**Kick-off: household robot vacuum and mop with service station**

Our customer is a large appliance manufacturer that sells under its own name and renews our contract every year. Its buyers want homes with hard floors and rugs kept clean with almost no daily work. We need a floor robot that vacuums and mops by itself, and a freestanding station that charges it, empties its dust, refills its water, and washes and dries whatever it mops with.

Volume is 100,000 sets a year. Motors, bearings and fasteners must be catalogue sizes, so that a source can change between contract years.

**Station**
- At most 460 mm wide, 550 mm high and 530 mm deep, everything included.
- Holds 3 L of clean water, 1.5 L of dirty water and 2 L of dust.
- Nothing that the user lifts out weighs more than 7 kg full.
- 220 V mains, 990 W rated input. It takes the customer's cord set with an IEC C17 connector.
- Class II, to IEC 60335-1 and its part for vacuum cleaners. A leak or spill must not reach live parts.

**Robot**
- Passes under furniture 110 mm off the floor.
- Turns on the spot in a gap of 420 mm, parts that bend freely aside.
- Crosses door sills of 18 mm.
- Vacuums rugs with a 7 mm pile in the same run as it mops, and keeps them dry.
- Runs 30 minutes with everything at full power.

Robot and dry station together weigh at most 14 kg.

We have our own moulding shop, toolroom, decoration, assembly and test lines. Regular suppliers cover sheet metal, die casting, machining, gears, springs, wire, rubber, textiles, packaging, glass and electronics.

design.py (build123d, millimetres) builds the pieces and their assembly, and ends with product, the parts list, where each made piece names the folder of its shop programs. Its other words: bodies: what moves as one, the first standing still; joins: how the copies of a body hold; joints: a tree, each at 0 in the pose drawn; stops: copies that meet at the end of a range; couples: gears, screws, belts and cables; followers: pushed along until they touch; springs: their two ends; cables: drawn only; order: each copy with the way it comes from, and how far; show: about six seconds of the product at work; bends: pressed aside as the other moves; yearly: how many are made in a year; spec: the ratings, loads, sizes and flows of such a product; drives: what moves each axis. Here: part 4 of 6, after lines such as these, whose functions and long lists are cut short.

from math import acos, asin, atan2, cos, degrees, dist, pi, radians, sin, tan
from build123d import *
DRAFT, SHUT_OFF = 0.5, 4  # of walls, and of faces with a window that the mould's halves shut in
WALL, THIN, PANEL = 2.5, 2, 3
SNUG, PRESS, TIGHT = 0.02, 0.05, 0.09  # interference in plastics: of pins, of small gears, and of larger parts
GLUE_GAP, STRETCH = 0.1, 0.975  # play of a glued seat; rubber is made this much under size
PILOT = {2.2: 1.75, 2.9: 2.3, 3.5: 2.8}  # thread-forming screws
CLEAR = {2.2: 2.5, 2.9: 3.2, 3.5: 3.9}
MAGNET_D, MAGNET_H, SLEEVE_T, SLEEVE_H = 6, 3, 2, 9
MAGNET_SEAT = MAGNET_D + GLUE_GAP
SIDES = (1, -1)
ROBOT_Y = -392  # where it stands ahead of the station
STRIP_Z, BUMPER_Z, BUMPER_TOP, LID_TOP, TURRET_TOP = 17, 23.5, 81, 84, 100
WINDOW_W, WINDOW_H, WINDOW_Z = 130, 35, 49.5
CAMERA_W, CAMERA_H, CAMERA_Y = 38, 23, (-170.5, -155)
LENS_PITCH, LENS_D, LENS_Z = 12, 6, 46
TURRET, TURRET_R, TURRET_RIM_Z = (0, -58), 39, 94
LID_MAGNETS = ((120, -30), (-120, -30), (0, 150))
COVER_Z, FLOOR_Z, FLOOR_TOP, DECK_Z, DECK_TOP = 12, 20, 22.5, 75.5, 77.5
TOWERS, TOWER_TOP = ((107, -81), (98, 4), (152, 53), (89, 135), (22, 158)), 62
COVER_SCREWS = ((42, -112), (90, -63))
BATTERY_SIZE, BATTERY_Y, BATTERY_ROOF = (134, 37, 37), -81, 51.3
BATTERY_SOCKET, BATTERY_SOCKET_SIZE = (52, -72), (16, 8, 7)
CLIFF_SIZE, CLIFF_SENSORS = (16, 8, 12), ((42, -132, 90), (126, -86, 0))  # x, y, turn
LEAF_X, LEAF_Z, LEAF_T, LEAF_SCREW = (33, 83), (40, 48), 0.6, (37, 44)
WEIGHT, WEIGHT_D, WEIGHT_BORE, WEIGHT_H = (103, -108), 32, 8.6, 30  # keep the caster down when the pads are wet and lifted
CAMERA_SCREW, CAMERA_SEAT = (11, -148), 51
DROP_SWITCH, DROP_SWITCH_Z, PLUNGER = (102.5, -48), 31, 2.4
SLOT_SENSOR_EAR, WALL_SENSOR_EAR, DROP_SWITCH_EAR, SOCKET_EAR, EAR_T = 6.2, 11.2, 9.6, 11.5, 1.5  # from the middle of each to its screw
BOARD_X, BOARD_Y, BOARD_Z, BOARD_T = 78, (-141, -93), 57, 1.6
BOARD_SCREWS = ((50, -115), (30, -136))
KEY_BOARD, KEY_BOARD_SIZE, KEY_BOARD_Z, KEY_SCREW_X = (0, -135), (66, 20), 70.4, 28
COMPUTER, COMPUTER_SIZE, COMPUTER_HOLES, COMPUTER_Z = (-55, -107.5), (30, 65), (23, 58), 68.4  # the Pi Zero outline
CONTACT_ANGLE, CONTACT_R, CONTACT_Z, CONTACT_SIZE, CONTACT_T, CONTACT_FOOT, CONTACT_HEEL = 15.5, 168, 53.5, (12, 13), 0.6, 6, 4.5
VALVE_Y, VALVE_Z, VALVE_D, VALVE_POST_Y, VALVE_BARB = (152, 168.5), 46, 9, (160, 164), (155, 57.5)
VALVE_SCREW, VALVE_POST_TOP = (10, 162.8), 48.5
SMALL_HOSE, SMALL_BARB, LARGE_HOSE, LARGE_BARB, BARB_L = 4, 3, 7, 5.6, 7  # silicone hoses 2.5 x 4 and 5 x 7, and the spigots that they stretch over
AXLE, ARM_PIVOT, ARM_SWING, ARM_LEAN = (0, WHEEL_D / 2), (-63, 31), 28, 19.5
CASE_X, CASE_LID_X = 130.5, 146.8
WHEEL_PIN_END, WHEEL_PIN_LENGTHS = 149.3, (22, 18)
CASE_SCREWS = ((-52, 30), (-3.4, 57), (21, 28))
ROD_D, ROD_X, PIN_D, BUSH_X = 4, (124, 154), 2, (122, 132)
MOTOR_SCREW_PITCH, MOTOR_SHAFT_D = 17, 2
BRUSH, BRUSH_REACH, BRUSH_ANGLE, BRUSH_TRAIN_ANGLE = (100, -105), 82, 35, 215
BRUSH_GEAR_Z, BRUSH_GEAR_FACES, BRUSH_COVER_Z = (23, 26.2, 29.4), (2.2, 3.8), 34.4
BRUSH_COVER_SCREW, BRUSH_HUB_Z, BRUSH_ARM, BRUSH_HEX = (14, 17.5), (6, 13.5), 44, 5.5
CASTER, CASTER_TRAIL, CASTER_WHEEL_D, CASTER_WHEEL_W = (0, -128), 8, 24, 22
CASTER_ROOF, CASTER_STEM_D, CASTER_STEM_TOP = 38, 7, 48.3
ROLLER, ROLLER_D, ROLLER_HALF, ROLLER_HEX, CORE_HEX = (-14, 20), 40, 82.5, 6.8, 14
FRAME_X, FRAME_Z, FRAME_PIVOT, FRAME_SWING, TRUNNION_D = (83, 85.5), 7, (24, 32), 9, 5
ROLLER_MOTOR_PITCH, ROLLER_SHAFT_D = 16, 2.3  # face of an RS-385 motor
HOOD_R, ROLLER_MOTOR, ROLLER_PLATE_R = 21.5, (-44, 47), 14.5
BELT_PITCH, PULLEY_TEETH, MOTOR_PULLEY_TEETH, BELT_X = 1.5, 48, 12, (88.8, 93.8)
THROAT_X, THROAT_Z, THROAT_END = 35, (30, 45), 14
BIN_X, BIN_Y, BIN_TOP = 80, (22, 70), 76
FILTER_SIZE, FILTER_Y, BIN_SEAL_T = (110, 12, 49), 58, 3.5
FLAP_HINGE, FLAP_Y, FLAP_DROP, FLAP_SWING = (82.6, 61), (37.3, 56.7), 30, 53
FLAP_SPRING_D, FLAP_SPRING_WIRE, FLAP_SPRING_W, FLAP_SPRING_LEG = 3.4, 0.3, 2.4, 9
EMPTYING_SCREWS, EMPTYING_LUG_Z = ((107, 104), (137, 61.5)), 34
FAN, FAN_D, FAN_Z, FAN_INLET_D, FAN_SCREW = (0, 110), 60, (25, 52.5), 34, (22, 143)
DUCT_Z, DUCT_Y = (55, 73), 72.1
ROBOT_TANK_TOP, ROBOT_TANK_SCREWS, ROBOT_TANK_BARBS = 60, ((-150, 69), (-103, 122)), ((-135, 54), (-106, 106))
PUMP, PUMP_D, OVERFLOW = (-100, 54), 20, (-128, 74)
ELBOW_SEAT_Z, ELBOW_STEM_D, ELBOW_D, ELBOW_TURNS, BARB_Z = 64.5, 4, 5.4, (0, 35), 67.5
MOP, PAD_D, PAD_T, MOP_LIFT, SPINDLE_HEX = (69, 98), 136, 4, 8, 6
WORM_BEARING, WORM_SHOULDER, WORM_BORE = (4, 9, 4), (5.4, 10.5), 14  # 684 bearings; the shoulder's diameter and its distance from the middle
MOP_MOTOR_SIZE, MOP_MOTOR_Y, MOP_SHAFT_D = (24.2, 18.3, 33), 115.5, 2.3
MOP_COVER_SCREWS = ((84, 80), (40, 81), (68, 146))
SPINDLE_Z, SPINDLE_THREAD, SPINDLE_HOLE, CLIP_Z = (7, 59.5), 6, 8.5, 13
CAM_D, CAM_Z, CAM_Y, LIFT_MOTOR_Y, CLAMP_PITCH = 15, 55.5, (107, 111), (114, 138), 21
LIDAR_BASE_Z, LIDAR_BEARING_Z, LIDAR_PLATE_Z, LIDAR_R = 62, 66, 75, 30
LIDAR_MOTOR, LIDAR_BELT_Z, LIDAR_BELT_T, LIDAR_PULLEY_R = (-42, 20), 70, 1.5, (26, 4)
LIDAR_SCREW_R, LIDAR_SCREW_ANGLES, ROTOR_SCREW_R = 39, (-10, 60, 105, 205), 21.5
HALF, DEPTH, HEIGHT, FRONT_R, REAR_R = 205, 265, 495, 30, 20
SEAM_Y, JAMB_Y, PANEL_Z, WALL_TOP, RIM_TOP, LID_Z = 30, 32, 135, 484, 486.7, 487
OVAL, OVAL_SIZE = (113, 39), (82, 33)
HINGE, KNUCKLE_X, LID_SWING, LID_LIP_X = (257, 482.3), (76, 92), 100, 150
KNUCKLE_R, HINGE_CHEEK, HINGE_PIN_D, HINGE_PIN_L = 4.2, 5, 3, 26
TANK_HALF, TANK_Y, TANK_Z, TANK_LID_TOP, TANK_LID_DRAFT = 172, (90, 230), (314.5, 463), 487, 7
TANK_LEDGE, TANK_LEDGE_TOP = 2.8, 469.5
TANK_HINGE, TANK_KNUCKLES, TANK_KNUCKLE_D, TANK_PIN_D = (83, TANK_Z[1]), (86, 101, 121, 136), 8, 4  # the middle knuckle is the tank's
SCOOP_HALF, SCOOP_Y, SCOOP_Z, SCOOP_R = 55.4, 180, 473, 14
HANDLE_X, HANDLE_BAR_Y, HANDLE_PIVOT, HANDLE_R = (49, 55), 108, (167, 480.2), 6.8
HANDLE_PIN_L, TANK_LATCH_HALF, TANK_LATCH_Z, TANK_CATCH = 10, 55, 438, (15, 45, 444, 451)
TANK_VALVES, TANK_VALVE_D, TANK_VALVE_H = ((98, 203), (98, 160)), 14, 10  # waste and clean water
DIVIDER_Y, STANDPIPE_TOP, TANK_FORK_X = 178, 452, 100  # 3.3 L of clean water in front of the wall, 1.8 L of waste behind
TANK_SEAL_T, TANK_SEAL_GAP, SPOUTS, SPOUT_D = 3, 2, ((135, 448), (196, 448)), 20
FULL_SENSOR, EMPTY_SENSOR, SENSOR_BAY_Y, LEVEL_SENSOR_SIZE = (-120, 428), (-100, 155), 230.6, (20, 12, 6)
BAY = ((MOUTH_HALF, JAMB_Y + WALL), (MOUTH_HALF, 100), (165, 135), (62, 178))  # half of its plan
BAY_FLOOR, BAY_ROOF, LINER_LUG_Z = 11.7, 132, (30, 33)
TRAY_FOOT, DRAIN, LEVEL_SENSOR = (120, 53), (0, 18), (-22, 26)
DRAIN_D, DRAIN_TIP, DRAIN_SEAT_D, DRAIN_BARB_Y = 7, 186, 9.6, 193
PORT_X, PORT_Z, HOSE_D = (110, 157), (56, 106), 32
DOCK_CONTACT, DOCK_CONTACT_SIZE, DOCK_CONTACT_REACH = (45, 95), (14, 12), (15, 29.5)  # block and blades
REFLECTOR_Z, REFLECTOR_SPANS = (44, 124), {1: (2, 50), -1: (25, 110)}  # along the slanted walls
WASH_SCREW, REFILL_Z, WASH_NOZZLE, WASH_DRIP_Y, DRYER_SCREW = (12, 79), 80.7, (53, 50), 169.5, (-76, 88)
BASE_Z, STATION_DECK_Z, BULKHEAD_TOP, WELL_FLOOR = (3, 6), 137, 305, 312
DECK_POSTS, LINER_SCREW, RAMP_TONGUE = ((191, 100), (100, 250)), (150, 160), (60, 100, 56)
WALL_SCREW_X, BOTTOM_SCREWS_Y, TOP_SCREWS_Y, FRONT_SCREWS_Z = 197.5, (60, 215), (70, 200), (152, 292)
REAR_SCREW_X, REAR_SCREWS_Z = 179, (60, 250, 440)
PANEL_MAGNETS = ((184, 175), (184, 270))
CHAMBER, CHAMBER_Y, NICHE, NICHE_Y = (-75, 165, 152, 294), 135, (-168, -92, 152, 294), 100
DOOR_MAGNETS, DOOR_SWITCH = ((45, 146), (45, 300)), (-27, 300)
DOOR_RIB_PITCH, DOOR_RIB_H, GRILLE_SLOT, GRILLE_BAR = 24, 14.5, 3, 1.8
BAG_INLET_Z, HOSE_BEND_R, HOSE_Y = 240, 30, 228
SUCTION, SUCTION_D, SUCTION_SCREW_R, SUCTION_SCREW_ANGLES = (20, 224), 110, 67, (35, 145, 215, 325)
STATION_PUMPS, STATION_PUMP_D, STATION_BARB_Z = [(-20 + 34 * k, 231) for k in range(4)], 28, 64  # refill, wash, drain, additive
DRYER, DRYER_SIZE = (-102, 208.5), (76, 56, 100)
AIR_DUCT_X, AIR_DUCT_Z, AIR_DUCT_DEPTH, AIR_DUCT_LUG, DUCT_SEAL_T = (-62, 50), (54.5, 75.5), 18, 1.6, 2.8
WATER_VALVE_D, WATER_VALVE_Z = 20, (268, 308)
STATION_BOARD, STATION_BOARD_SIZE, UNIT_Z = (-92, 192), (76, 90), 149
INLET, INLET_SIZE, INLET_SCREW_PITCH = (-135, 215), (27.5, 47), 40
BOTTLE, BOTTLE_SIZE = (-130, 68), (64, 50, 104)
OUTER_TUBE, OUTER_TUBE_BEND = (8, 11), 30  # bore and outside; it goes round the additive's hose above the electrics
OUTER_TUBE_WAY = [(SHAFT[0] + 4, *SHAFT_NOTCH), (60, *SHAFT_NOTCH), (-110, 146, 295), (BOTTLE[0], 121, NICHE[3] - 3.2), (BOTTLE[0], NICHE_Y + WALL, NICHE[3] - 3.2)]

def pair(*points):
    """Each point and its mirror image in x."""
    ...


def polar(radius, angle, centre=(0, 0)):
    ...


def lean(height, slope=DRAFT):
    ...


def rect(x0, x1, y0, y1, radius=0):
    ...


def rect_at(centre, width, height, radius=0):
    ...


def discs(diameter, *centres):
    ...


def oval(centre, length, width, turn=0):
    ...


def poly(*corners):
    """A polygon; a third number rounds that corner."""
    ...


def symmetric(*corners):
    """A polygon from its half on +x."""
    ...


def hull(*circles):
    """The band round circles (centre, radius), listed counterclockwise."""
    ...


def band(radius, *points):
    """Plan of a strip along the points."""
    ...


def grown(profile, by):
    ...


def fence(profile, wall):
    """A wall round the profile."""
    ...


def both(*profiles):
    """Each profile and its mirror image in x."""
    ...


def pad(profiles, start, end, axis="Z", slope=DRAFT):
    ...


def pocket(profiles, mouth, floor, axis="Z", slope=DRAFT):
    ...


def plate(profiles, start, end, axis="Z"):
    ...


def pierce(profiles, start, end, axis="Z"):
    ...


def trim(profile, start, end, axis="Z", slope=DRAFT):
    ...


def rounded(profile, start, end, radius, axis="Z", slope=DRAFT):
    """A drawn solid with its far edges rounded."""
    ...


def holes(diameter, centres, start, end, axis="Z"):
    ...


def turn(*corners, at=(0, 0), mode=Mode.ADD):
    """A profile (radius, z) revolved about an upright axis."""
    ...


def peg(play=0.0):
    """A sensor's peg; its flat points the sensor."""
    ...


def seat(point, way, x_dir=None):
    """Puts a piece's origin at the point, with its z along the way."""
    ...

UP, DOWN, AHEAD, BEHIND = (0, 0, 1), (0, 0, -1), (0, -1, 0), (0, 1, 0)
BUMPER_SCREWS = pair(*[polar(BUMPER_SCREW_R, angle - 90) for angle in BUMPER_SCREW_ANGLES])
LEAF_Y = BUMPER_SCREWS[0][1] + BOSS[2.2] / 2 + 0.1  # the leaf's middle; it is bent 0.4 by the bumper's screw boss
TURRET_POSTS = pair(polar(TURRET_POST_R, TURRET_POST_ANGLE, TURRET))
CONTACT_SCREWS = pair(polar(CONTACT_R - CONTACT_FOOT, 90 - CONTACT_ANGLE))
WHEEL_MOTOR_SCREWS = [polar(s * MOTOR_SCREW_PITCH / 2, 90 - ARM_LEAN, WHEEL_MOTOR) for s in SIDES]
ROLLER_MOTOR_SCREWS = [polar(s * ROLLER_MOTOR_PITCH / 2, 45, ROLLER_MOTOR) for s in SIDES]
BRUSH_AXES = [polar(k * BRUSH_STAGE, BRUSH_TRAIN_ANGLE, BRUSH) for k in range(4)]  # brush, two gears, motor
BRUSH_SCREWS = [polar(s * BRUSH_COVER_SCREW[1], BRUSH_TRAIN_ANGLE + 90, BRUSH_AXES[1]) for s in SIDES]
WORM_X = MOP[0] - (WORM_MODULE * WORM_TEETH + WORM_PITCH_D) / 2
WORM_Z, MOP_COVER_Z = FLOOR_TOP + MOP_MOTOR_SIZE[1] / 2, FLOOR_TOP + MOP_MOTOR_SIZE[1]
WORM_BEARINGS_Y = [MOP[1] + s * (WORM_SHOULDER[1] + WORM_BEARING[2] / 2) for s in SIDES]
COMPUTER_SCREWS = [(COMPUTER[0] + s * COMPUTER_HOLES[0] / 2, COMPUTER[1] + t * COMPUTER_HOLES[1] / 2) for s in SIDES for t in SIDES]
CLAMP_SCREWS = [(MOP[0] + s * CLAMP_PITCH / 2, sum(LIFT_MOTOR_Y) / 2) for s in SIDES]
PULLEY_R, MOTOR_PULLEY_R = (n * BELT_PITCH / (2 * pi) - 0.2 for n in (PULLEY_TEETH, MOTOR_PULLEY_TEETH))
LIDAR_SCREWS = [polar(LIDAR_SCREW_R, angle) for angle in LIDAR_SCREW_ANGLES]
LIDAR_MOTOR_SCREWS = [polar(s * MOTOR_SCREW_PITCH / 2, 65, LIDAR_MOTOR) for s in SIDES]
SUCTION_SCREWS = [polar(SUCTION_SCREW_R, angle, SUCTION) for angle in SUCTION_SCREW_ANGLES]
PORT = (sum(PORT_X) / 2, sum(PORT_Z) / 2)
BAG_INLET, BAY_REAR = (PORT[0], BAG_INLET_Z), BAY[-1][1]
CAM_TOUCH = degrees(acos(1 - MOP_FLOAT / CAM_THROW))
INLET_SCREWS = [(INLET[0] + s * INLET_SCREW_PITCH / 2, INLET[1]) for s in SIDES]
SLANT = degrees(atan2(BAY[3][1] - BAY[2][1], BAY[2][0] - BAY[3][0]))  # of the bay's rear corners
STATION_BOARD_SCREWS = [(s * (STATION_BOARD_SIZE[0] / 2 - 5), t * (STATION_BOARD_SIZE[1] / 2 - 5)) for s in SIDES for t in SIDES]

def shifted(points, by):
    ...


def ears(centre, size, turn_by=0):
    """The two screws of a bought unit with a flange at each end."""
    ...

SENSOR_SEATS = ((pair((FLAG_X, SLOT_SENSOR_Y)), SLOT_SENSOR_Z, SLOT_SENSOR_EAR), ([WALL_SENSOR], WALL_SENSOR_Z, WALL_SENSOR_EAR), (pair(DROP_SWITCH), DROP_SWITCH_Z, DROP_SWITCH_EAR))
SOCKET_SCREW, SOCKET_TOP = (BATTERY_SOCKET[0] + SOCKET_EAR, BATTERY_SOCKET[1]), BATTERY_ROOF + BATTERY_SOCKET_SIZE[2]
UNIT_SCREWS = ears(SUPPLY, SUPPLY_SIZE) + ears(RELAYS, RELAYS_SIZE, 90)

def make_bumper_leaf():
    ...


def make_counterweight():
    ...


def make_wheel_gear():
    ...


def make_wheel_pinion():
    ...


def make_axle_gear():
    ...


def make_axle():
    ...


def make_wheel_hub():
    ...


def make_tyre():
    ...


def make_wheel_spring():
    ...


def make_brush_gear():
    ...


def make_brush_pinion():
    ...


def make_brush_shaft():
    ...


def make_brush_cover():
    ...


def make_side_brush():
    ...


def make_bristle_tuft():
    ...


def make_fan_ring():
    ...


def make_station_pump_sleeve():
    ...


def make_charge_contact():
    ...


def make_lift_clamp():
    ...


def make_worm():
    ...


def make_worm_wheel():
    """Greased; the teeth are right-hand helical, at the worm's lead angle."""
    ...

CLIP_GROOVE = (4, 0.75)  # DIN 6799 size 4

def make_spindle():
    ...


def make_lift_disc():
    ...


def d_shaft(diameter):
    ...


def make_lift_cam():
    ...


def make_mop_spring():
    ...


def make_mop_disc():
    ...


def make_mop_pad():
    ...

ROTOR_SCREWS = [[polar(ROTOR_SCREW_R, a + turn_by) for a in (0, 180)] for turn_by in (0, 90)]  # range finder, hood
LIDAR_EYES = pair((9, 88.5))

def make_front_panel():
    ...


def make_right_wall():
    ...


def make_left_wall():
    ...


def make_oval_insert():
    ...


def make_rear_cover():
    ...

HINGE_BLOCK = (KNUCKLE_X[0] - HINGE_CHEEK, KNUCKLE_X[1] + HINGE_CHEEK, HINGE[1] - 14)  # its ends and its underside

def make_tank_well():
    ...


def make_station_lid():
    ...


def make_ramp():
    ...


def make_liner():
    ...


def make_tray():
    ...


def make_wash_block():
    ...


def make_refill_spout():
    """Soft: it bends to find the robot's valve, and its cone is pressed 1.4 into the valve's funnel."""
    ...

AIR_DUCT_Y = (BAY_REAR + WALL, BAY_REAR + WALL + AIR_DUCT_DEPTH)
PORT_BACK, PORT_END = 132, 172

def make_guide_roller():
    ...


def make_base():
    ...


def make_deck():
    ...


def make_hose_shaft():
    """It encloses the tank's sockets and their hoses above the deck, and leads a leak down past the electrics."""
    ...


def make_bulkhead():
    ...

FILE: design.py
def make_bag_door():
    face, (x0, x1, z0, z1), magnets = JAMB_Y - 0.1, CHAMBER, [*DOOR_MAGNETS, DOOR_SWITCH]
    ribs = rect(x0 + 2, x1 - 2, (z0 + z1) / 2 - 0.9, (z0 + z1) / 2 + 0.9) + [rect(x - 0.9, x + 0.9, z0 - 2, z1 + 2) for x in range(x0 + DOOR_RIB_PITCH // 2, x1, DOOR_RIB_PITCH)]
    with BuildPart() as door:
        plate(grown(rect(*CHAMBER, 8), 4) + [hull((p, 5), ((p[0], SUCTION[1]), 20)) for p in magnets], face - WALL, face, "Y")
        pad(grown(rect(*CHAMBER, 8), -2.5) - grown(rect(*CHAMBER, 8), -4.3), face, face + 7, "Y")
        plate(discs(MAGNET_D + 3.4, *magnets), face - WALL, face - WALL - THIN, "Y")
        holes(MAGNET_SEAT, magnets, face, face - MAGNET_H, "Y")
        pad(ribs, face - WALL, face - WALL - DOOR_RIB_H, "Y")  # 0.6 of sag at 20 kPa; the door is also held by them
    return door.part


def make_door_seal():
    with BuildPart() as seal:
        plate(grown(rect(*CHAMBER, 8), 1) - grown(rect(*CHAMBER, 8), -2.6), 0, 5)
    return seal.part


SUCTION_Y = (CHAMBER_Y + WALL + 4, CHAMBER_Y + WALL + 104)
HOUSING_END, SUCTION_LEAD = SUCTION_Y[1] + 12, (200, SUCTION[1])


def make_motor_housing():
    start, flange = CHAMBER_Y + WALL, CHAMBER_Y + WALL + 12
    with BuildPart() as housing:
        pad(discs(SUCTION_D + 12, SUCTION), flange, start, "Y")
        pad(discs(SUCTION_D + 12, SUCTION), flange, HOUSING_END + WALL, "Y")
        plate([hull((p, 5), (polar(50, a, SUCTION), 8)) for p, a in zip(SUCTION_SCREWS, SUCTION_SCREW_ANGLES)], flange, flange + WALL, "Y")
        pocket(discs(SUCTION_D + 7.2, SUCTION), start, HOUSING_END, "Y")
        pad(fence(discs(38, SUCTION), WALL), HOUSING_END, SUCTION_Y[1], "Y")
        holes(CLEAR[3.5], SUCTION_SCREWS, flange, flange + WALL, "Y")
        holes(7, [SUCTION_LEAD], SUCTION[0], SUCTION[0] - SUCTION_D, "X")
        pierce([oval(polar(39, 30 * k, SUCTION), 24, 8, 30 * k) for k in range(12)], HOUSING_END, HOUSING_END + WALL, "Y")
    return housing.part


def make_motor_seal():
    with BuildPart() as seal:
        plate(discs(SUCTION_D - 10) - discs(58), 0, 6)
    return seal.part


def make_motor_mount():
    with BuildPart() as mount:
        turn((15 * STRETCH, 0), (19 / STRETCH, 0), (19 / STRETCH, 12), (0, 12), (0, 8), (15 * STRETCH, 8))
    return mount.part


BOTTLE_NECK = (24, 12)


def bottle_body(inset):
    width, depth, height = BOTTLE_SIZE
    with BuildPart(mode=Mode.PRIVATE) as body:
        with BuildSketch(Plane.XY.offset(inset)):
            Ellipse(width / 2 - inset, depth / 2 - inset)
        extrude(amount=height - 2 * inset)
        fillet(body.edges().filter_by(Axis.Z, reverse=True), 8 - inset)
        neck, shoulder = BOTTLE_NECK[0] / 2 - inset, height - inset
        plate(discs(2 * neck), height - 3, height + BOTTLE_NECK[1])
        fillet(body.edges().filter_by(GeomType.CIRCLE).filter_by_position(Axis.Z, shoulder - 0.1, shoulder + 0.1), 2.5 + inset)
    return body.part


def make_bottle():
    with BuildPart() as bottle:
        add(bottle_body(0))
        add(bottle_body(1.2), mode=Mode.SUBTRACT)
    return bottle.part


def make_bottle_cap():
    with BuildPart() as cap:
        pad(discs(BOTTLE_NECK[0] + 3.8), -8, 1.6, slope=1)
        pocket(discs(BOTTLE_NECK[0] * STRETCH), -8, 0, slope=1)
        for root, tip in ((1.6, 1.6 + BARB_L), (0, -BARB_L)):
            pad(discs(SMALL_BARB + 0.2), root, tip)
        holes(1.5, [(0, 0)], -BARB_L, 1.6 + BARB_L)
        holes(0.8, [(7, 0)], 0, 1.6)  # vent
    return cap.part


# ================================================================ station: water tank
TANK_LID_Z, SKIRT_PLAY, TANK_PIN_HOLE = TANK_Z[1] + TANK_SEAL_GAP, 0.5, TANK_PIN_D + 0.25
HANDLE_REACH = (SCOOP_Y - HANDLE_PIVOT[0], TANK_LID_TOP - HANDLE_PIVOT[1])  # to the scoop's rear edge, which stops the raised handle
HANDLE_SWING = round(180 - degrees(atan2(*HANDLE_REACH[::-1]) + asin(HANDLE_R / dist(HANDLE_REACH, (0, 0)))), 1)


def tank_plan():
    return rect(-TANK_HALF, TANK_HALF, *TANK_Y, 20)


def tank_knuckles(spans, web):
    """Barrels of the lid's two hinges, drafted both ways from their axis."""
    y, z = TANK_HINGE
    with BuildPart(mode=Mode.PRIVATE) as barrels:
        for end in (z + TANK_KNUCKLE_D, z - TANK_KNUCKLE_D):
            pad(both(*[rect(x0, x1, y - TANK_KNUCKLE_D, TANK_Y[0] + 2) for x0, x1 in spans]), z, end)
        trim(discs(TANK_KNUCKLE_D, TANK_HINGE) + web, -HALF, HALF, "X", 0)
    return barrels.part


def make_tank():
    (low, top), (y, z), (x0, x1, catch_z, ramp_z), inner = TANK_Z, TANK_HINGE, TANK_CATCH, TANK_HALF - WALL
    rear, tip = TANK_Y[1] - 1, TANK_Y[1] + SKIRT_PLAY + 0.9
    with BuildPart() as tank:
        add(rounded(tank_plan(), top, low, 4))
        add(tank_knuckles([(TANK_KNUCKLES[1] + 0.3, TANK_KNUCKLES[2] - 0.3)], rect(y, TANK_Y[0] + 1, z - TANK_KNUCKLE_D / 2, z)))
        holes(TANK_PIN_HOLE, [TANK_HINGE], -HALF, HALF, "X")
        # the latch's barbs, a room each for clean and waste water, the valve seats, the pipe that lets waste fall in from above, and a spout for each side
        for side in SIDES:
            plate(poly((rear, catch_z), (tip, catch_z), (tip, catch_z + 1), (rear, ramp_z)), side * x0, side * x1, "X")
        for outer, divider in ((TANK_Y[0] + WALL, DIVIDER_Y - 1), (TANK_Y[1] - WALL, DIVIDER_Y + 1)):
            add(rounded(symmetric((inner, outer, 20 - WALL), (inner, divider, 2)), top, low + WALL, 1.5), mode=Mode.SUBTRACT)
        waste, clean = TANK_VALVES
        pad(discs(18.5, clean), low + WALL, low + TANK_VALVE_H)
        pad(discs(19, waste), low + WALL, STANDPIPE_TOP)
        pocket(discs(13.6, waste), low + TANK_VALVE_H, STANDPIPE_TOP)
        holes(TANK_VALVE_D + GLUE_GAP, TANK_VALVES, low, low + TANK_VALVE_H)
        holes(SPOUT_D, SPOUTS, TANK_HALF - WALL - 1, TANK_HALF, "X")
    return tank.part


def scoop(out):
    """The handle's bed in the tank's lid, grown by out; it is open to the front, and its floor curves up to the rear."""
    half, floor, top = SCOOP_HALF + lean(TANK_LID_TOP - SCOOP_Z, 1) + out, SCOOP_Z - out, TANK_LID_TOP
    with BuildPart(mode=Mode.PRIVATE) as room:
        pad(rect(-half, half, TANK_Y[0] - 10, DEPTH), top, floor - 1, slope=1)
        trim(poly((TANK_Y[0] - 5, floor), (SCOOP_Y + out - lean(top - floor, 8), floor, SCOOP_R + out), (SCOOP_Y + out, top), (TANK_Y[0] - 5, top)), -HALF, HALF, "X", 0)
    return room.part


def handle_bearings():
    """The rooms of the handle's pins: arches that are cored from below, where the seal shuts them."""
    (y, z), radius = HANDLE_PIVOT, TANK_PIN_D / 2 + 0.15
    with BuildPart(mode=Mode.PRIVATE) as rooms:
        pad(both(rect(SCOOP_HALF - 1.6, SCOOP_HALF + 5.5, y - 5, y + 5)), TANK_Z[1], z + radius + 1, slope=SHUT_OFF)
        trim(hull(((y, z), radius), ((y, TANK_Z[1] - 5), radius + 1.2)), -HALF, HALF, "X", 0)
    return rooms.part

def make_tank_lid():
    (y, z), low, under, knuckles, rear = TANK_HINGE, TANK_LID_Z, TANK_LID_TOP - WALL, TANK_KNUCKLES, TANK_Y[1]
    with BuildPart() as lid:
        add(rounded(tank_plan(), low, TANK_LID_TOP, 3.5, slope=TANK_LID_DRAFT))
        add(rounded(grown(tank_plan(), TANK_LEDGE), z, TANK_LEDGE_TOP, 1.2, slope=2))
        add(tank_knuckles([knuckles[:2], knuckles[2:]], rect(y, TANK_Y[0] - 1, z, z + TANK_KNUCKLE_D / 2)))
        holes(TANK_PIN_D - SNUG, [TANK_HINGE], -HALF, HALF, "X")
        pierce(grown(tank_plan(), SKIRT_PLAY), z, low)
        with BuildPart(mode=Mode.SUBTRACT):
            add(rounded(grown(tank_plan(), -WALL), low, under, 1.2, slope=TANK_LID_DRAFT))
            add(scoop(WALL), mode=Mode.SUBTRACT)
            # housings of the bearings, and a rib that presses the seal on the dividing wall
            pocket([*both(rect_at((SCOOP_HALF + 2, HANDLE_PIVOT[0]), 11, 10, 2)), rect_at((0, DIVIDER_Y), 2 * HALF, 2.4)], under, low - 1)
        add(scoop(0), mode=Mode.SUBTRACT)
        add(handle_bearings(), mode=Mode.SUBTRACT)
        pierce(oval((0, rear - 12), 2 * TANK_LATCH_HALF, 3), TANK_LID_TOP, TANK_LID_TOP - 0.8)
        # rests for the handle, two forks that steady the dividing wall, and the latch, which is pulled back to open the lid
        plate(both(rect(*HANDLE_X, HANDLE_BAR_Y - 8, HANDLE_BAR_Y)), SCOOP_Z, HANDLE_PIVOT[1] - HANDLE_R)
        pad(both(rect_at((TANK_FORK_X, DIVIDER_Y), 1.8, 14)), under, low - 7)
        pocket(both(rect_at((TANK_FORK_X, DIVIDER_Y), 6, 3.2)), low - 7, low, slope=1)
        pad(rect(-TANK_LATCH_HALF, TANK_LATCH_HALF, rear + SKIRT_PLAY, rear + TANK_LEDGE), z, TANK_LATCH_Z)
        pierce(tank_latch_windows(), rear, rear + TANK_LEDGE, "Y")
    return lid.part


def tank_latch_windows():
    x0, x1, catch_z, ramp_z = TANK_CATCH
    return both(rect(x0 - 0.6, x1 + 0.6, catch_z - 0.05, ramp_z))


def make_tank_seal():
    """Closed-cell foam, squeezed by a third; one window for each side of the tank."""
    half = TANK_HALF - WALL
    with BuildPart() as seal:
        plate(tank_plan() - rect(-half, half, TANK_Y[0] + WALL, HANDLE_PIVOT[0] - 5, 20 - WALL) - rect(-half, half, DIVIDER_Y + 1.4, TANK_Y[1] - WALL, 20 - WALL), 0, TANK_SEAL_T)
        pierce(both(rect(TANK_FORK_X - 2.5, TANK_FORK_X + 2.5, DIVIDER_Y - 8, DIVIDER_Y - 1.4, 1)), 0, TANK_SEAL_T)
    return seal.part


def make_tank_stopper():
    plug_r = SPOUT_D / 2 / STRETCH
    with BuildPart() as stopper:
        turn((0, THIN), (13, THIN), (13, 0), (plug_r, 0), (plug_r, -4), (plug_r - 1, -5.5), (plug_r - 2.5, -5.5), (plug_r - 2.5, 0), (0, 0))
        pad(oval((0, 0), 20, 3), THIN, 10, slope=2)
        holes(1.4, [(0, 5)], 0, THIN)
    return stopper.part


def make_tank_handle():
    """A bail that folds flush into the lid; it is hollow from below."""
    (y, z), (inner, outer), top = HANDLE_PIVOT, HANDLE_X, TANK_LID_TOP
    low, front = z - HANDLE_R, TANK_Y[0] + lean(z - TANK_LID_Z, TANK_LID_DRAFT)
    plan = rect(-outer, outer, front - 3, y + HANDLE_R + 3) - rect(-inner, inner, HANDLE_BAR_Y, DEPTH, 4)
    side = poly((front + 0.1, low), (y, low), (y, top), (front + lean(HANDLE_R, TANK_LID_DRAFT), top, 3.5), (front, z)) + discs(2 * HANDLE_R, HANDLE_PIVOT)
    with BuildPart() as handle:
        for end in (top + 1, low - 1):
            pad(plan, z, end)
        trim(side, -HALF, HALF, "X", 0)
        # its cores and pin holes
        cells = both(rect(1, 26, front + 3, HANDLE_BAR_Y - 2.2, 1), rect(28, outer - 1.9, front + 3, HANDLE_BAR_Y - 2.2, 1), rect(inner + 1.9, outer - 1.9, HANDLE_BAR_Y + 2, y - 6))
        pocket(cells, low, top - WALL)
        holes(TANK_PIN_D - SNUG, [HANDLE_PIVOT], -HALF, HALF, "X")
    return handle.part


# ================================================================ bought parts, to their catalogue sizes
def make_screw(diameter, length):
    head, height = {2: (4, 1.6), 2.2: (4.2, 1.8), 2.5: (5, 2.1), 2.9: (5.5, 2.4), 3: (5.6, 2.4), 3.5: (6.6, 2.9)}[diameter]
    tip = [(0.1 * diameter, -length), (diameter / 2, 0.8 * diameter - length)] if diameter in PILOT else [(diameter / 2, -length)]
    with BuildPart() as screw:
        turn((0, -length), *tip, (diameter / 2, 0), (head / 2, 0), (head / 2, height * 0.55), (head / 3, height), (0, height))
        pierce(rect_at((0, 0), head / 2, 0.6) + rect_at((0, 0), 0.6, head / 2), height, height / 2)
    return screw.part


def make_ring(outside, bore, length):
    """Pins, magnets, bushes, washers and bearing rings."""
    with BuildPart() as ring:
        plate(discs(outside) - discs(bore) if bore else discs(outside), 0, length)
    return ring.part


def make_clip():
    with BuildPart() as clip:
        plate(discs(9.3) - discs(CLIP_GROOVE[0]) - rect(0, 5, -1.67, 1.67), 0, 0.7)
    return clip.part


def motor_screws(pitch):
    return pair((pitch / 2, 0))


def make_motor(diameter, length, nose, thread, pitch=MOTOR_SCREW_PITCH, shaft=MOTOR_SHAFT_D):
    with BuildPart() as motor:
        turn((0, 1.8), (nose / 2, 1.8), (nose / 2, 0), (diameter / 2, 0, 1), (diameter / 2, -length, 0.5), (0, -length))
        holes(shaft + 0.06, [(0, 0)], 2, -length)
        holes(thread, motor_screws(pitch), 0, -3.5)
    return motor.part


def make_motor_shaft(inside, outside, magnet=0, diameter=MOTOR_SHAFT_D):
    with BuildPart() as shaft:
        plate(discs(diameter), -inside, outside)
        if magnet:
            plate(discs(magnet), -inside, 2 - inside)
    return shaft.part


def make_mop_motor():
    width, height, length = MOP_MOTOR_SIZE
    with BuildPart() as motor:
        plate(discs(width) & rect_at((0, 0), width, height), 0, -length)
        plate(discs(6.2), 0, 1.6)
        holes(MOP_SHAFT_D + 0.06, [(0, 0)], 2, -10)
    return motor.part


def make_lift_motor():
    with BuildPart() as motor:
        plate(rect_at((0, 0), 12, 10), 0, -9)
        plate(discs(12) & rect_at((0, 0), 12, 10), -9, LIFT_MOTOR_Y[0] - LIFT_MOTOR_Y[1])
        holes(3.06, [(0, 0)], 0, -5)
    return motor.part


def make_lift_shaft():
    with BuildPart() as shaft:
        plate(discs(3), -5, 2.5)
        plate(d_shaft(3), 2.5, LIFT_MOTOR_Y[0] - CAM_Y[0] + 0.5)
    return shaft.part


def make_motor_pulley():
    face = BELT_X[1] - BELT_X[0] + 0.3
    with BuildPart() as pulley:
        plate(discs(2 * MOTOR_PULLEY_R) - discs(0.7, *[polar(MOTOR_PULLEY_R - 0.1, 360 / MOTOR_PULLEY_TEETH * k) for k in range(MOTOR_PULLEY_TEETH)]), 0, face)
        plate(discs(8), face, face + 0.7)
        plate(discs(8), 0, -0.7)
        holes(ROLLER_SHAFT_D - 0.02, [(0, 0)], -1, face + 1)
    return pulley.part


def make_roller_belt():
    path = hull((ROLLER, PULLEY_R), (ROLLER_MOTOR, MOTOR_PULLEY_R))
    with BuildPart() as belt:
        plate(fence(path, 0.7), *BELT_X, "X")
    return belt.part


def make_lidar_pulley():
    floor = LIDAR_PULLEY_R[1]
    with BuildPart() as pulley:
        bore = MOTOR_SHAFT_D / 2 - PRESS / 2
        turn((bore, -2.4), (floor + 1, -2.4), (floor + 1, -1.6), (floor, -0.9), (floor, 0.9), (floor + 1, 1.6), (floor + 1, 2.4), (bore, 2.4))
    return pulley.part


def make_lidar_belt():
    path = hull(((0, 0), LIDAR_PULLEY_R[0]), (LIDAR_MOTOR, LIDAR_PULLEY_R[1]))
    with BuildPart() as belt:
        plate(fence(path, LIDAR_BELT_T), -LIDAR_BELT_T / 2, LIDAR_BELT_T / 2)
    return belt.part


def make_range_finder():
    with BuildPart() as unit:
        plate(oval((0, 0), 2 * ROTOR_SCREW_R + 6, 8), 0, 1.5)
        plate(rect(-15, 15, -10, 12, 2), 0, 16)
        plate(discs(7, *[(x, z - LIDAR_PLATE_Z - THIN) for x, z in LIDAR_EYES]), 12, 23, "Y")
        holes(CLEAR[2.2], ROTOR_SCREWS[0], 0, 2)
    return unit.part


def camera_lenses():
    return [(k * LENS_PITCH, LENS_Z) for k in (-1, 0, 1)]


def make_camera():
    front, back = CAMERA_Y
    with BuildPart() as camera:
        plate(rect_at((0, WINDOW_Z), CAMERA_W, CAMERA_H, 2), front, back, "Y")
        plate(rect(-15, 15, back, CAMERA_SCREW[1] + 4, 1), CAMERA_SEAT, CAMERA_SEAT + THIN)
        pocket(discs(LENS_D + 3, *camera_lenses()), front, front + 1, "Y", 45)
        holes(LENS_D - PRESS, camera_lenses(), front, front + 2.5, "Y")
        holes(2.2, [(0, LENS_Z + 6.5)], front, front + 1, "Y")
        holes(CLEAR[2.9], pair(CAMERA_SCREW), CAMERA_SEAT, CAMERA_SEAT + THIN)
    return camera.part


def make_block(length, width, height, radius=1.0):
    with BuildPart() as block:
        plate(rect_at((0, 0), length, width, radius), 0, height)
    return block.part


def screw_ear(screw, z, width=5):
    plate(band(width / 2, (0, 0), screw), z, z + EAR_T)
    holes(CLEAR[2.2], [screw], z, z + EAR_T)


def battery_blades(margin=0.0):
    return [rect_at((3.2 * k - 4.8, 0), 0.8 + margin, 6 + margin) for k in range(4)]


def make_battery():
    with BuildPart() as pack:
        plate(rect_at((0, 0), *BATTERY_SIZE[:2], 4), 0, BATTERY_SIZE[2])
        pierce([Pos(BATTERY_SOCKET[0], BATTERY_SOCKET[1] - BATTERY_Y) * slot for slot in battery_blades(0.02)], BATTERY_SIZE[2], BATTERY_SIZE[2] - 5.5)
    return pack.part


def make_battery_socket():
    with BuildPart() as socket:
        plate(rect_at((0, 0), *BATTERY_SOCKET_SIZE[:2]), 0, BATTERY_SOCKET_SIZE[2])
        plate(battery_blades(), 0, -5)
        screw_ear((SOCKET_EAR, 0), BATTERY_SOCKET_SIZE[2], 7)
    return socket.part


def make_pegged_unit(length, width, height, ear=0, slot=0, plunger=0):
    """A sensor or switch that stands on a peg, with an ear for a screw behind it."""
    with BuildPart() as unit:
        plate(rect_at((0, 0), length, width), 0, height)
        plate(peg(), 0, -5)
        if ear:
            screw_ear((0, ear), 0)
        if slot:
            pierce(rect_at((0, 0), slot, width), 3, height)
        if plunger:
            pierce(rect_at((0, 0), plunger + 0.1, plunger + 0.1), 2, height)
    return unit.part


def make_flanged_unit(length, width, height):
    with BuildPart() as unit:
        plate(rect_at((0, 0), length, width, 2), 0, height)
        plate(rect_at((0, 0), 14, width + 20, 3), 0, THIN)
        holes(CLEAR[2.9], ears((0, 0), (length, width)), 0, THIN)
    return unit.part


def make_station_pump(port):
    height = STATION_BARB_Z - BASE_Z[1]
    with BuildPart() as pump:
        plate(discs(STATION_PUMP_D), 0, height - BARB_L)
        plate(discs(port, *pair((STATION_PUMP_D / 4, 0))), height - BARB_L, height)
    return pump.part


def make_water_pump():
    z, reach = BARB_Z - FLOOR_TOP, PUMP_D / 2 + BARB_L
    with BuildPart() as pump:
        plate(discs(PUMP_D), 0, z + 3)
        plate(discs(SMALL_BARB, (0, z)), 0, -reach, "X")
        plate(discs(SMALL_BARB, (0, z)), 0, reach, "Y")
    return pump.part


def make_hose_elbow():
    z = BARB_Z - ELBOW_SEAT_Z
    with BuildPart() as elbow:
        plate(discs(ELBOW_STEM_D), 0, -3)
        plate(discs(ELBOW_D), 0, z + 2.5)
        plate(discs(SMALL_BARB, (0, z)), 0, ELBOW_D / 2 + BARB_L, "X")
        holes(2, [(0, 0)], -3, z + 1.2)
        holes(1.8, [(0, z)], 0, ELBOW_D / 2 + BARB_L, "X")
    return elbow.part


def make_computer():
    with BuildPart() as computer:
        plate(rect_at(COMPUTER, *COMPUTER_SIZE, 3), 0, BOARD_T)
        plate(rect_at(COMPUTER, COMPUTER_SIZE[0] - 4, COMPUTER_SIZE[1] - 18), BOARD_T, BOARD_T + 4)  # chips and heat sink
        plate(rect_at((COMPUTER[0], COMPUTER[1] - COMPUTER_SIZE[1] / 2 + 2), 16, 4), BOARD_T, BOARD_T + 1.4)  # camera socket
        holes(2.75, COMPUTER_SCREWS, 0, BOARD_T)
    return computer.part


def make_fan():
    height = FAN_Z[1] - FAN_Z[0]
    with BuildPart() as fan:
        turn((0, 0), (FAN_D / 2, 0, 2), (FAN_D / 2, height, 2), (FAN_INLET_D / 2, height), (FAN_INLET_D / 2, height - 8), (6, height - 8), (0, height - 3))
        plate(rect(-14, 14, 1, 22, 2), 20, FAN_D / 2 + 4, "Y")
        pierce(rect(-12, 12, 3, 20, 1), FAN_D / 2 + 4, FAN_D / 2 - 6, "Y")
    return fan.part


def make_filter():
    length, width, height = FILTER_SIZE
    with BuildPart() as pleats:
        plate(rect_at((0, 0), length, width), 0, height)
        for side in SIDES:
            pierce([poly((x - 1.6, side * width / 2), (x + 1.6, side * width / 2), (x, -side * 3)) for x in range(-48 + side, 48, 4)], 2, height - 2)
    return pleats.part


def make_suction_motor():
    length = SUCTION_Y[1] - SUCTION_Y[0]
    with BuildPart() as motor:
        turn((0, 10), (18, 10), (18, 0), (SUCTION_D / 2, 0, 4), (SUCTION_D / 2, 38), (36, 42), (36, length - 6), (15, length), (15, length + 8), (0, length + 8))
    return motor.part


def make_dryer():
    width, depth, height = DRYER_SIZE
    with BuildPart() as dryer:
        plate(rect_at((0, 0), width, depth), 0, height)
        pierce(Pos(-DRYER[1], -BASE_Z[1]) * grown(rect(*AIR_DUCT_Y, *AIR_DUCT_Z), -THIN), width / 2, width / 2 - 6, "X")
        holes(40, [(14, 64)], depth / 2, depth / 2 - 8, "Y")
        holes(3, [(DRYER_SCREW[0] - DRYER[0], DRYER_SCREW[1] - BASE_Z[1])], -depth / 2, -depth / 2 + 8, "Y")
    return dryer.part


def make_dock_contact():
    with BuildPart() as contact:
        block, tip = DOCK_CONTACT_REACH
        plate(rect_at((0, 0), *DOCK_CONTACT_SIZE), -WALL - 3, block)
        plate(rect_at((0, 0), *[v + 4 for v in DOCK_CONTACT_SIZE]), 0, THIN)
        for k in range(4):
            plate(poly((-4.5, block), (4.5, block), (3, tip, 1.5), (-3, tip, 1.5)), -6 + 3.3 * k, -3.9 + 3.3 * k, "X")
    return contact.part


def make_mains_inlet():
    with BuildPart() as inlet:
        plate(rect_at((0, 0), *INLET_SIZE), 0, -26)
        plate(rect_at((0, 0), *[v + 3 for v in INLET_SIZE], 2) + oval((0, 0), INLET_SCREW_PITCH + 8, 10), 0, THIN)
        holes(CLEAR[2.9], pair((INLET_SCREW_PITCH / 2, 0)), 0, THIN)
        pierce(symmetric((12, 20), (12, 8.5), (7, 3.5)), THIN, -16)
    return inlet.part


def make_refill_valve():
    (start, end), (barb_y, barb_z) = VALVE_Y, VALVE_BARB
    with BuildPart() as valve:
        plate(discs(VALVE_D, (0, VALVE_Z)), start, end, "Y")
        for face, way in zip(VALVE_POST_Y, (-1, 1)):
            plate(discs(VALVE_D + 3, (0, VALVE_Z)), face + way * 0.15, face + way * 1.5, "Y")
        plate(discs(SMALL_BARB, (0, barb_y)), VALVE_Z, barb_z)
        plate(band(2.5, *pair(VALVE_SCREW)), VALVE_POST_TOP, VALVE_POST_TOP + EAR_T)
        holes(CLEAR[2.2], pair(VALVE_SCREW), VALVE_POST_TOP, VALVE_POST_TOP + EAR_T)
        pocket(discs(7.6, (0, VALVE_Z)), end, end - 2, "Y", 42)
        holes(4, [(0, VALVE_Z)], end, end - 9, "Y")
    return valve.part


def make_tank_valve():
    with BuildPart() as valve:
        turn((3, 0), (TANK_VALVE_D / 2, 0), (TANK_VALVE_D / 2, TANK_VALVE_H), (3, TANK_VALVE_H))
    return valve.part


def make_tank_socket():
    with BuildPart() as socket:
        turn((1.5, -10), (3, -10), (3, -THIN), (11, -THIN), (11, 0), (TANK_VALVE_D / 2, 0), (TANK_VALVE_D / 2, WALL - 0.2), (2.95, WALL - 0.2), (2.95, 8), (2.2, 10), (1.5, 10))
    return socket.part


def make_water_valve():
    (low, top), radius = WATER_VALVE_Z, WATER_VALVE_D / 2
    with BuildPart() as valve:
        turn((1.5, low - BARB_L), (LARGE_BARB / 2, low - BARB_L), (LARGE_BARB / 2, low), (radius, low), (radius, top - 10), (6, top - 10), (6, top), (2.98, top), (2.98, top - 6.5), (1.5, top - 6.5))
    return valve.part


def make_drain_socket():
    back, end = BAY_REAR + WALL, DRAIN_BARB_Y + 4
    with BuildPart() as socket:
        plate(discs(DRAIN_SEAT_D, DRAIN), BAY_REAR, back, "Y")
        plate(discs(12, DRAIN), back, end, "Y")
        plate(discs(LARGE_BARB, (DRAIN_BARB_Y, DRAIN[1])), DRAIN[0], DRAIN[0] + 6 + BARB_L, "X")
        holes(DRAIN_D + 0.1, [DRAIN], BAY_REAR, end - 1.5, "Y")
        pocket(discs(DRAIN_D + 1.6, DRAIN), BAY_REAR, BAY_REAR + 1.4, "Y", 30)
        holes(4.2, [(DRAIN_BARB_Y, DRAIN[1])], DRAIN[0], DRAIN[0] + 6 + BARB_L, "X")
    return socket.part


FLAP_SPRING_TIPS = ((BIN_X - lean(BIN_TOP - FLAP_HINGE[1] - FLAP_SPRING_LEG) + 0.05, FLAP_HINGE[1] + FLAP_SPRING_LEG), (FLAP_HINGE[0] + 0.05, FLAP_HINGE[1] - FLAP_SPRING_LEG))


def make_flap_spring():
    (x, z), middle, wire = FLAP_HINGE, sum(FLAP_Y) / 2, FLAP_SPRING_WIRE
    with BuildPart() as spring:
        plate(discs(FLAP_SPRING_D, FLAP_HINGE) - discs(FLAP_SPRING_D - 2 * wire - 0.1, FLAP_HINGE), middle - FLAP_SPRING_W / 2, middle + FLAP_SPRING_W / 2, "Y")
        for tip, side in zip(FLAP_SPRING_TIPS, (-1, 1)):
            leg = hull(((x + side * (FLAP_SPRING_D / 2 - wire / 2 - 0.02), z), wire / 2), (tip, wire / 2))
            plate(leg, middle + side * (FLAP_SPRING_W / 2 - wire), middle + side * FLAP_SPRING_W / 2, "Y")
    return spring.part


HOSE_START_Y = (PORT_END - 12, CHAMBER_Y + WALL)


def make_dust_hose():
    with BuildPart() as hose:
        with BuildLine(Plane.YZ.offset(PORT[0])) as way:
            FilletPolyline((HOSE_START_Y[0], PORT[1]), (HOSE_Y, PORT[1]), (HOSE_Y, BAG_INLET[1]), (HOSE_START_Y[1], BAG_INLET[1]), radius=HOSE_BEND_R)
        with BuildSketch(Plane.XZ.offset(-HOSE_START_Y[0])):
            with Locations(PORT):
                Circle(HOSE_D / 2 + 2)
                Circle(HOSE_D * STRETCH / 2, mode=Mode.SUBTRACT)
        sweep(path=way.line)
    return hose.part


def make_outer_tube():
    """A leak of the additive's hose runs down in it to the bottle's niche."""
    points, edges = [Vector(p) for p in OUTER_TUBE_WAY], []
    start = points[0]
    for last, corner, following in zip(points, points[1:], points[2:]):
        before, after = (corner - last).normalized(), (following - corner).normalized()
        half = radians(before.get_angle(after)) / 2
        setback = OUTER_TUBE_BEND * tan(half)
        bend_start, bend_end = corner - before * setback, corner + after * setback
        middle = corner + (after - before).normalized() * (OUTER_TUBE_BEND * (1 / cos(half) - 1))
        edges += [Edge.make_line(start, bend_start), Edge.make_three_point_arc(bend_start, middle, bend_end)]
        start = bend_end
    edges.append(Edge.make_line(start, points[-1]))
    with BuildPart() as tube:
        with BuildSketch(Plane(points[0], z_dir=points[1] - points[0])):
            Circle(OUTER_TUBE[1] / 2)
            Circle(OUTER_TUBE[0] * STRETCH / 2, mode=Mode.SUBTRACT)
        sweep(path=Wire(edges))
    return tube.part


def make_dust_bag():
    (x0, x1, z0, z1), front, back = CHAMBER, JAMB_Y + 12, CHAMBER_Y - 8
    with BuildPart() as bag:
        plate(rect(x0 + 5, x1 - 4, z0 + 3, z1 - 6, 12), front, back, "Y")
        plate(rect_at(BAG_INLET, 48, 64, 4), back, back + 3, "Y")
        pierce(rect(x0 + 6, x1 - 5, z0 + 4, z1 - 7, 11), front + 1, back - 1, "Y")
        holes(HOSE_D * STRETCH, [BAG_INLET], back - 2, back + 3, "Y")
    return bag.part


# ================================================================ places
ROBOT = Pos(0, ROBOT_Y, 0)
HAND = {1: "left", -1: "right"}  # the robot's own


def on_robot(x, y, z):
    return [x, y + ROBOT_Y, z]


def at(point, z, turn_by=0):
    """Upright in the robot."""
    return ROBOT * Pos(point[0], point[1], z) * Rot(0, 0, turn_by)


def across(side, x, point, way=1, turn_by=180 - ARM_LEAN):
    """Lying along x in the robot, pointing outward (way 1) or inward."""
    return ROBOT * seat((side * x, *point), (side * way, 0, 0), (0, *polar(1, turn_by)))


def on_side(side, point):
    return side * point[0], point[1]


def brush_turn(side):
    return BRUSH_TRAIN_ANGLE if side > 0 else 180 - BRUSH_TRAIN_ANGLE


def brush_place(side):
    return at(on_side(side, BRUSH), 0, side * BRUSH_ANGLE - 90)


def contact_place(side):
    return at(CONTACT_SCREWS[side < 0], CONTACT_Z, -side * CONTACT_ANGLE)


def reflector_place(side):
    start = polar(REFLECTOR_SPANS[side][side < 0], -SLANT, BAY[3])
    return seat((side * start[0], start[1], REFLECTOR_Z[0]), (-side * sin(radians(SLANT)), -cos(radians(SLANT)), 0), (cos(radians(SLANT)), -side * sin(radians(SLANT)), 0))


def down_into(points, z, frame=ROBOT):
    return [frame * seat((x, y, z), UP) for x, y in points]


def up_into(points, z, frame=ROBOT):
    return [frame * seat((x, y, z), DOWN) for x, y in points]


def along_y(points, y, head):
    return [seat((x, y, z), head) for x, z in points]


STATION, LIDAR = Location(), ROBOT * Pos(*TURRET, 0)
LEVEL_SPOTS = [((LEVEL_SENSOR[0], BAY_REAR + WALL, LEVEL_SENSOR[1]), BEHIND),  # tray full, waste full, clean water out or tank away
               ((FULL_SENSOR[0], SENSOR_BAY_Y + WALL + lean(FULL_SENSOR[1] - WELL_FLOOR), FULL_SENSOR[1]), (0, *polar(1, -DRAFT))), ((*EMPTY_SENSOR, WELL_FLOOR), DOWN)]
INLET_FLAP_Z, DOOR_SWITCH_SIZE = THROAT_Z[0], (14, 5, 4)
FASTENERS = {
    "Small screw": {
        **{f"{HAND[s]} case": [across(s, CASE_LID_X + THIN, p) for p in CASE_SCREWS] for s in SIDES},
        **{f"{HAND[s]} brush": up_into([on_side(s, BRUSH)], BRUSH_HUB_Z[0] + 2) for s in SIDES},
        "strip": up_into(BUMPER_SCREWS, BUMPER_Z - 2.5),
        "clamps": down_into(pair(*CLAMP_SCREWS), CAM_Z + 5 + THIN),
        "turret": up_into(TURRET_POSTS, DECK_Z),
        "range finder": down_into(ROTOR_SCREWS[0], LIDAR_PLATE_Z + THIN + 1.5, LIDAR),
        "hood": up_into(ROTOR_SCREWS[1], LIDAR_PLATE_Z, LIDAR),
    },
    "Short screw": {
        "keys": up_into(pair((KEY_SCREW_X, KEY_BOARD[1])), KEY_BOARD_Z),
        "computer": up_into(COMPUTER_SCREWS, COMPUTER_Z),
        "leaves": [ROBOT * place for place in along_y(pair(LEAF_SCREW), LEAF_Y - LEAF_T / 2, AHEAD)],
        "sensors": [place for spots, top, ear in SENSOR_SEATS for place in down_into(shifted(spots, (0, ear)), top + EAR_T)],
        "socket": down_into([SOCKET_SCREW], SOCKET_TOP + EAR_T),
        "valve": down_into(pair(VALVE_SCREW), VALVE_POST_TOP + EAR_T),
    },

    "Screw": {
        "shell": up_into(pair(*TOWERS), TOWER_TOP - WALL),
        "cover": up_into(pair(*COVER_SCREWS), FLOOR_Z - THIN),
        "brush covers": down_into(pair(*BRUSH_SCREWS), BRUSH_COVER_Z + THIN),
        "mop covers": down_into(pair(*MOP_COVER_SCREWS), MOP_COVER_Z + 2.2),
        "caster": down_into([CASTER], CASTER_STEM_TOP + 0.8),
        "camera": down_into(pair(CAMERA_SCREW), CAMERA_SEAT + THIN),
        "board": down_into(pair(*BOARD_SCREWS), BOARD_Z + BOARD_T),
        "duct": down_into(pair(FAN_SCREW), DUCT_Z[0] + THIN),
        "emptying duct": down_into(EMPTYING_SCREWS, EMPTYING_LUG_Z + THIN),
        "tank": down_into(ROBOT_TANK_SCREWS, ROBOT_TANK_TOP + THIN),
        "contacts": down_into(CONTACT_SCREWS, CONTACT_Z + CONTACT_T + 1),
        "lidar": up_into(LIDAR_SCREWS, LIDAR_BASE_Z, LIDAR),
        "wash block": along_y(pair(WASH_SCREW), BAY_REAR + WALL + AIR_DUCT_LUG, BEHIND),
        "units": down_into(UNIT_SCREWS, UNIT_Z + THIN, STATION),
        "inlet": along_y(INLET_SCREWS, DEPTH + THIN, BEHIND),
        "station board": down_into(shifted(STATION_BOARD_SCREWS, STATION_BOARD), UNIT_Z + BOARD_T, STATION),
    },
    "Large screw": {
        "liner": down_into(pair(LINER_SCREW), LINER_LUG_Z[1], STATION),
        "deck": down_into(pair(*DECK_POSTS), STATION_DECK_Z + WALL, STATION),
        "feet": up_into(pair(*[(WALL_SCREW_X, y) for y in BOTTOM_SCREWS_Y]), BASE_Z[0], STATION),
        "well": down_into(pair(*[(WALL_SCREW_X, y) for y in TOP_SCREWS_Y]), RIM_TOP, STATION),
        "bulkhead": along_y(pair(*[(WALL_SCREW_X, z) for z in FRONT_SCREWS_Z]), JAMB_Y, AHEAD),
        "rear": along_y(pair(*[(REAR_SCREW_X, z) for z in REAR_SCREWS_Z]), DEPTH, BEHIND),
        "housing": along_y(SUCTION_SCREWS, CHAMBER_Y + 2 * WALL + 12, BEHIND),
        "weights": up_into(pair(WEIGHT), DECK_Z - WEIGHT_H - 1),
    },
    "Wheel motor screw": {f"{HAND[s]} wheel motor": [across(s, CASE_X + THIN, p) for p in WHEEL_MOTOR_SCREWS] for s in SIDES},
    "Roller motor screw": {"roller motor": [across(1, FRAME_X[1], p) for p in ROLLER_MOTOR_SCREWS]},
    "Fine screw": {
        **{f"{HAND[s]} brush motor": up_into([on_side(s, polar(t * MOTOR_SCREW_PITCH / 2, BRUSH_TRAIN_ANGLE + 90, BRUSH_AXES[3])) for t in SIDES], BRUSH_COVER_Z) for s in SIDES},
        "lidar motor": down_into(LIDAR_MOTOR_SCREWS, LIDAR_BASE_Z + THIN, LIDAR),
    },
    "Spindle screw": {f"{HAND[s]} spindle": down_into([on_side(s, MOP)], SPINDLE_Z[1] + THIN) for s in SIDES},
    "Dryer screw": {"dryer": along_y([DRYER_SCREW], DRYER[1] - DRYER_SIZE[1] / 2 - 4, AHEAD)},
    "Magnet": {
        **{f"{HAND[s]} disc": [at(on_side(s, MOP), SPINDLE_Z[0] - MAGNET_H)] for s in SIDES},
        "shell magnets": [at(p, DECK_TOP - MAGNET_H) for p in LID_MAGNETS],
        "lid magnets": [at(p, DECK_TOP) for p in LID_MAGNETS],
        "bulkhead magnets": along_y(pair(*PANEL_MAGNETS) + list(DOOR_MAGNETS), JAMB_Y, BEHIND),
        "panel magnets": along_y(pair(*PANEL_MAGNETS), JAMB_Y, AHEAD),
        "door magnets": along_y([*DOOR_MAGNETS, DOOR_SWITCH], JAMB_Y, AHEAD),
    },
}


def copies(piece, shape):
    return [place * shape for places in FASTENERS[piece].values() for place in places]


def fixing(use):
    """The copies of the fasteners that serve one use."""
    piece, uses = next((piece, uses) for piece, uses in FASTENERS.items() if use in uses)
    flat = [key for key, places in uses.items() for _ in places]
    return [f"{piece}-{k}" for k, key in enumerate(flat, 1) if key == use]


if __name__ == "__main__":
    wheel_motor, wheel_shaft = make_motor(24.4, 30.8, 6.4, 3), make_motor_shaft(33.6, 6.4, 14)
    brush_motor, brush_motor_shaft = make_motor(24.4, 18.3, 6.4, 2), make_motor_shaft(10, 7)
    wheel_gear, wheel_pinion, axle_gear, axle, hub, tyre = make_wheel_gear(), make_wheel_pinion(), make_axle_gear(), make_axle(), make_wheel_hub(), make_tyre()
    brush_gear, brush_pinion, brush_shaft, brush_cover = make_brush_gear(), make_brush_pinion(), make_brush_shaft(), make_brush_cover()
    side_brush, tuft, leaf, contact, wheel_spring = make_side_brush(), make_bristle_tuft(), make_bumper_leaf(), make_charge_contact(), make_wheel_spring()
    mop_motor, mop_shaft, worm, worm_wheel, spindle = make_mop_motor(), make_motor_shaft(9, 15, 0, MOP_SHAFT_D), make_worm(), make_worm_wheel(), make_spindle()
    lift_motor, lift_shaft, cam, lift_disc, clamp = make_lift_motor(), make_lift_shaft(), make_lift_cam(), make_lift_disc(), make_lift_clamp()
    mop_spring, clip, mop_disc, mop_pad, fan_ring = make_mop_spring(), make_clip(), make_mop_disc(), make_mop_pad(), make_fan_ring()
    mop_outer, mop_inner, short_pin = make_ring(24, 18.3, 5), make_ring(17.9, 15, 5), make_ring(PIN_D, 0, 14)
    first_pin, second_pin = (make_ring(PIN_D, 0, length) for length in WHEEL_PIN_LENGTHS)
    rod, bush, roller_pin, hinge_pin, lens = make_ring(ROD_D, 0, 30), make_ring(9, 6.04, 10), make_ring(3, 0, 28), make_ring(HINGE_PIN_D, 0, HINGE_PIN_L), make_ring(LENS_D, 0, 1.5)
    cliff_sensor, slot_sensor, drop_switch = make_block(*CLIFF_SIZE, 0), make_pegged_unit(10, 6, 10, SLOT_SENSOR_EAR, 3.4), make_pegged_unit(5.8, 12.8, 6.5, DROP_SWITCH_EAR, 0, PLUNGER)
    guide_roller, dock_contact, station_pump, tank_valve = make_guide_roller(), make_dock_contact(), make_station_pump(LARGE_BARB), make_tank_valve()
    tank_pin, handle_pin = make_ring(TANK_PIN_D, 0, TANK_KNUCKLES[-1] - TANK_KNUCKLES[0]), make_ring(TANK_PIN_D, 0, HANDLE_PIN_L)
    tank_socket, weight, weight_washer, lift_sensor = make_tank_socket(), make_counterweight(), make_ring(12, 4.3, 1), make_pegged_unit(4, 6, 9)
    CAM_WAY = (-sin(radians(CAM_TOUCH)), 0, -cos(radians(CAM_TOUCH)))
    station_sleeve, plunger, spacer = make_station_pump_sleeve(), make_block(PLUNGER, PLUNGER, 6, 0.5), make_ring(7, 6.1, 9)
    stopper, level_sensor, elbow = make_tank_stopper(), make_block(*LEVEL_SENSOR_SIZE), make_hose_elbow()
    worm_outer, worm_inner = make_ring(WORM_BEARING[1], 6, WORM_BEARING[2]), make_ring(5.6, WORM_BEARING[0], WORM_BEARING[2])
    WORM_BEARINGS = [ROBOT * seat((s * WORM_X, y - WORM_BEARING[2] / 2, WORM_Z), BEHIND) for s in SIDES for y in WORM_BEARINGS_Y]
    MOP_BEARINGS = [at(on_side(s, MOP), z) for s in SIDES for z in (FLOOR_TOP, MOP_COVER_Z - 5)]
    assembly = Compound(children=[
        make_base(),  # Base-1
        make_ramp(),  # Ramp-1
        make_right_wall(),  # Right wall-1
        make_left_wall(),  # Left wall-1
        make_rear_cover(),  # Rear cover-1
        make_front_panel(),  # Front panel-1
        make_bulkhead(),  # Bulkhead-1
        make_deck(),  # Deck-1
        make_hose_shaft(),  # Hose shaft-1
        make_tank_well(),  # Tank well-1
        make_station_lid(),  # Station lid-1
        *[seat((s * HINGE_BLOCK[0], *HINGE), (s, 0, 0)) * hinge_pin for s in SIDES],  # Hinge pin
        seat((HALF, *OVAL), (1, 0, 0), BEHIND) * make_oval_insert(),  # Oval insert-1
        make_liner(),  # Bay liner-1
        make_tray(),  # Wash tray-1
        make_wash_block(),  # Wash block-1
        seat((0, BAY_REAR, REFILL_Z), AHEAD) * make_refill_spout(),  # Refill spout-1
        make_drain_socket(),  # Drain socket-1
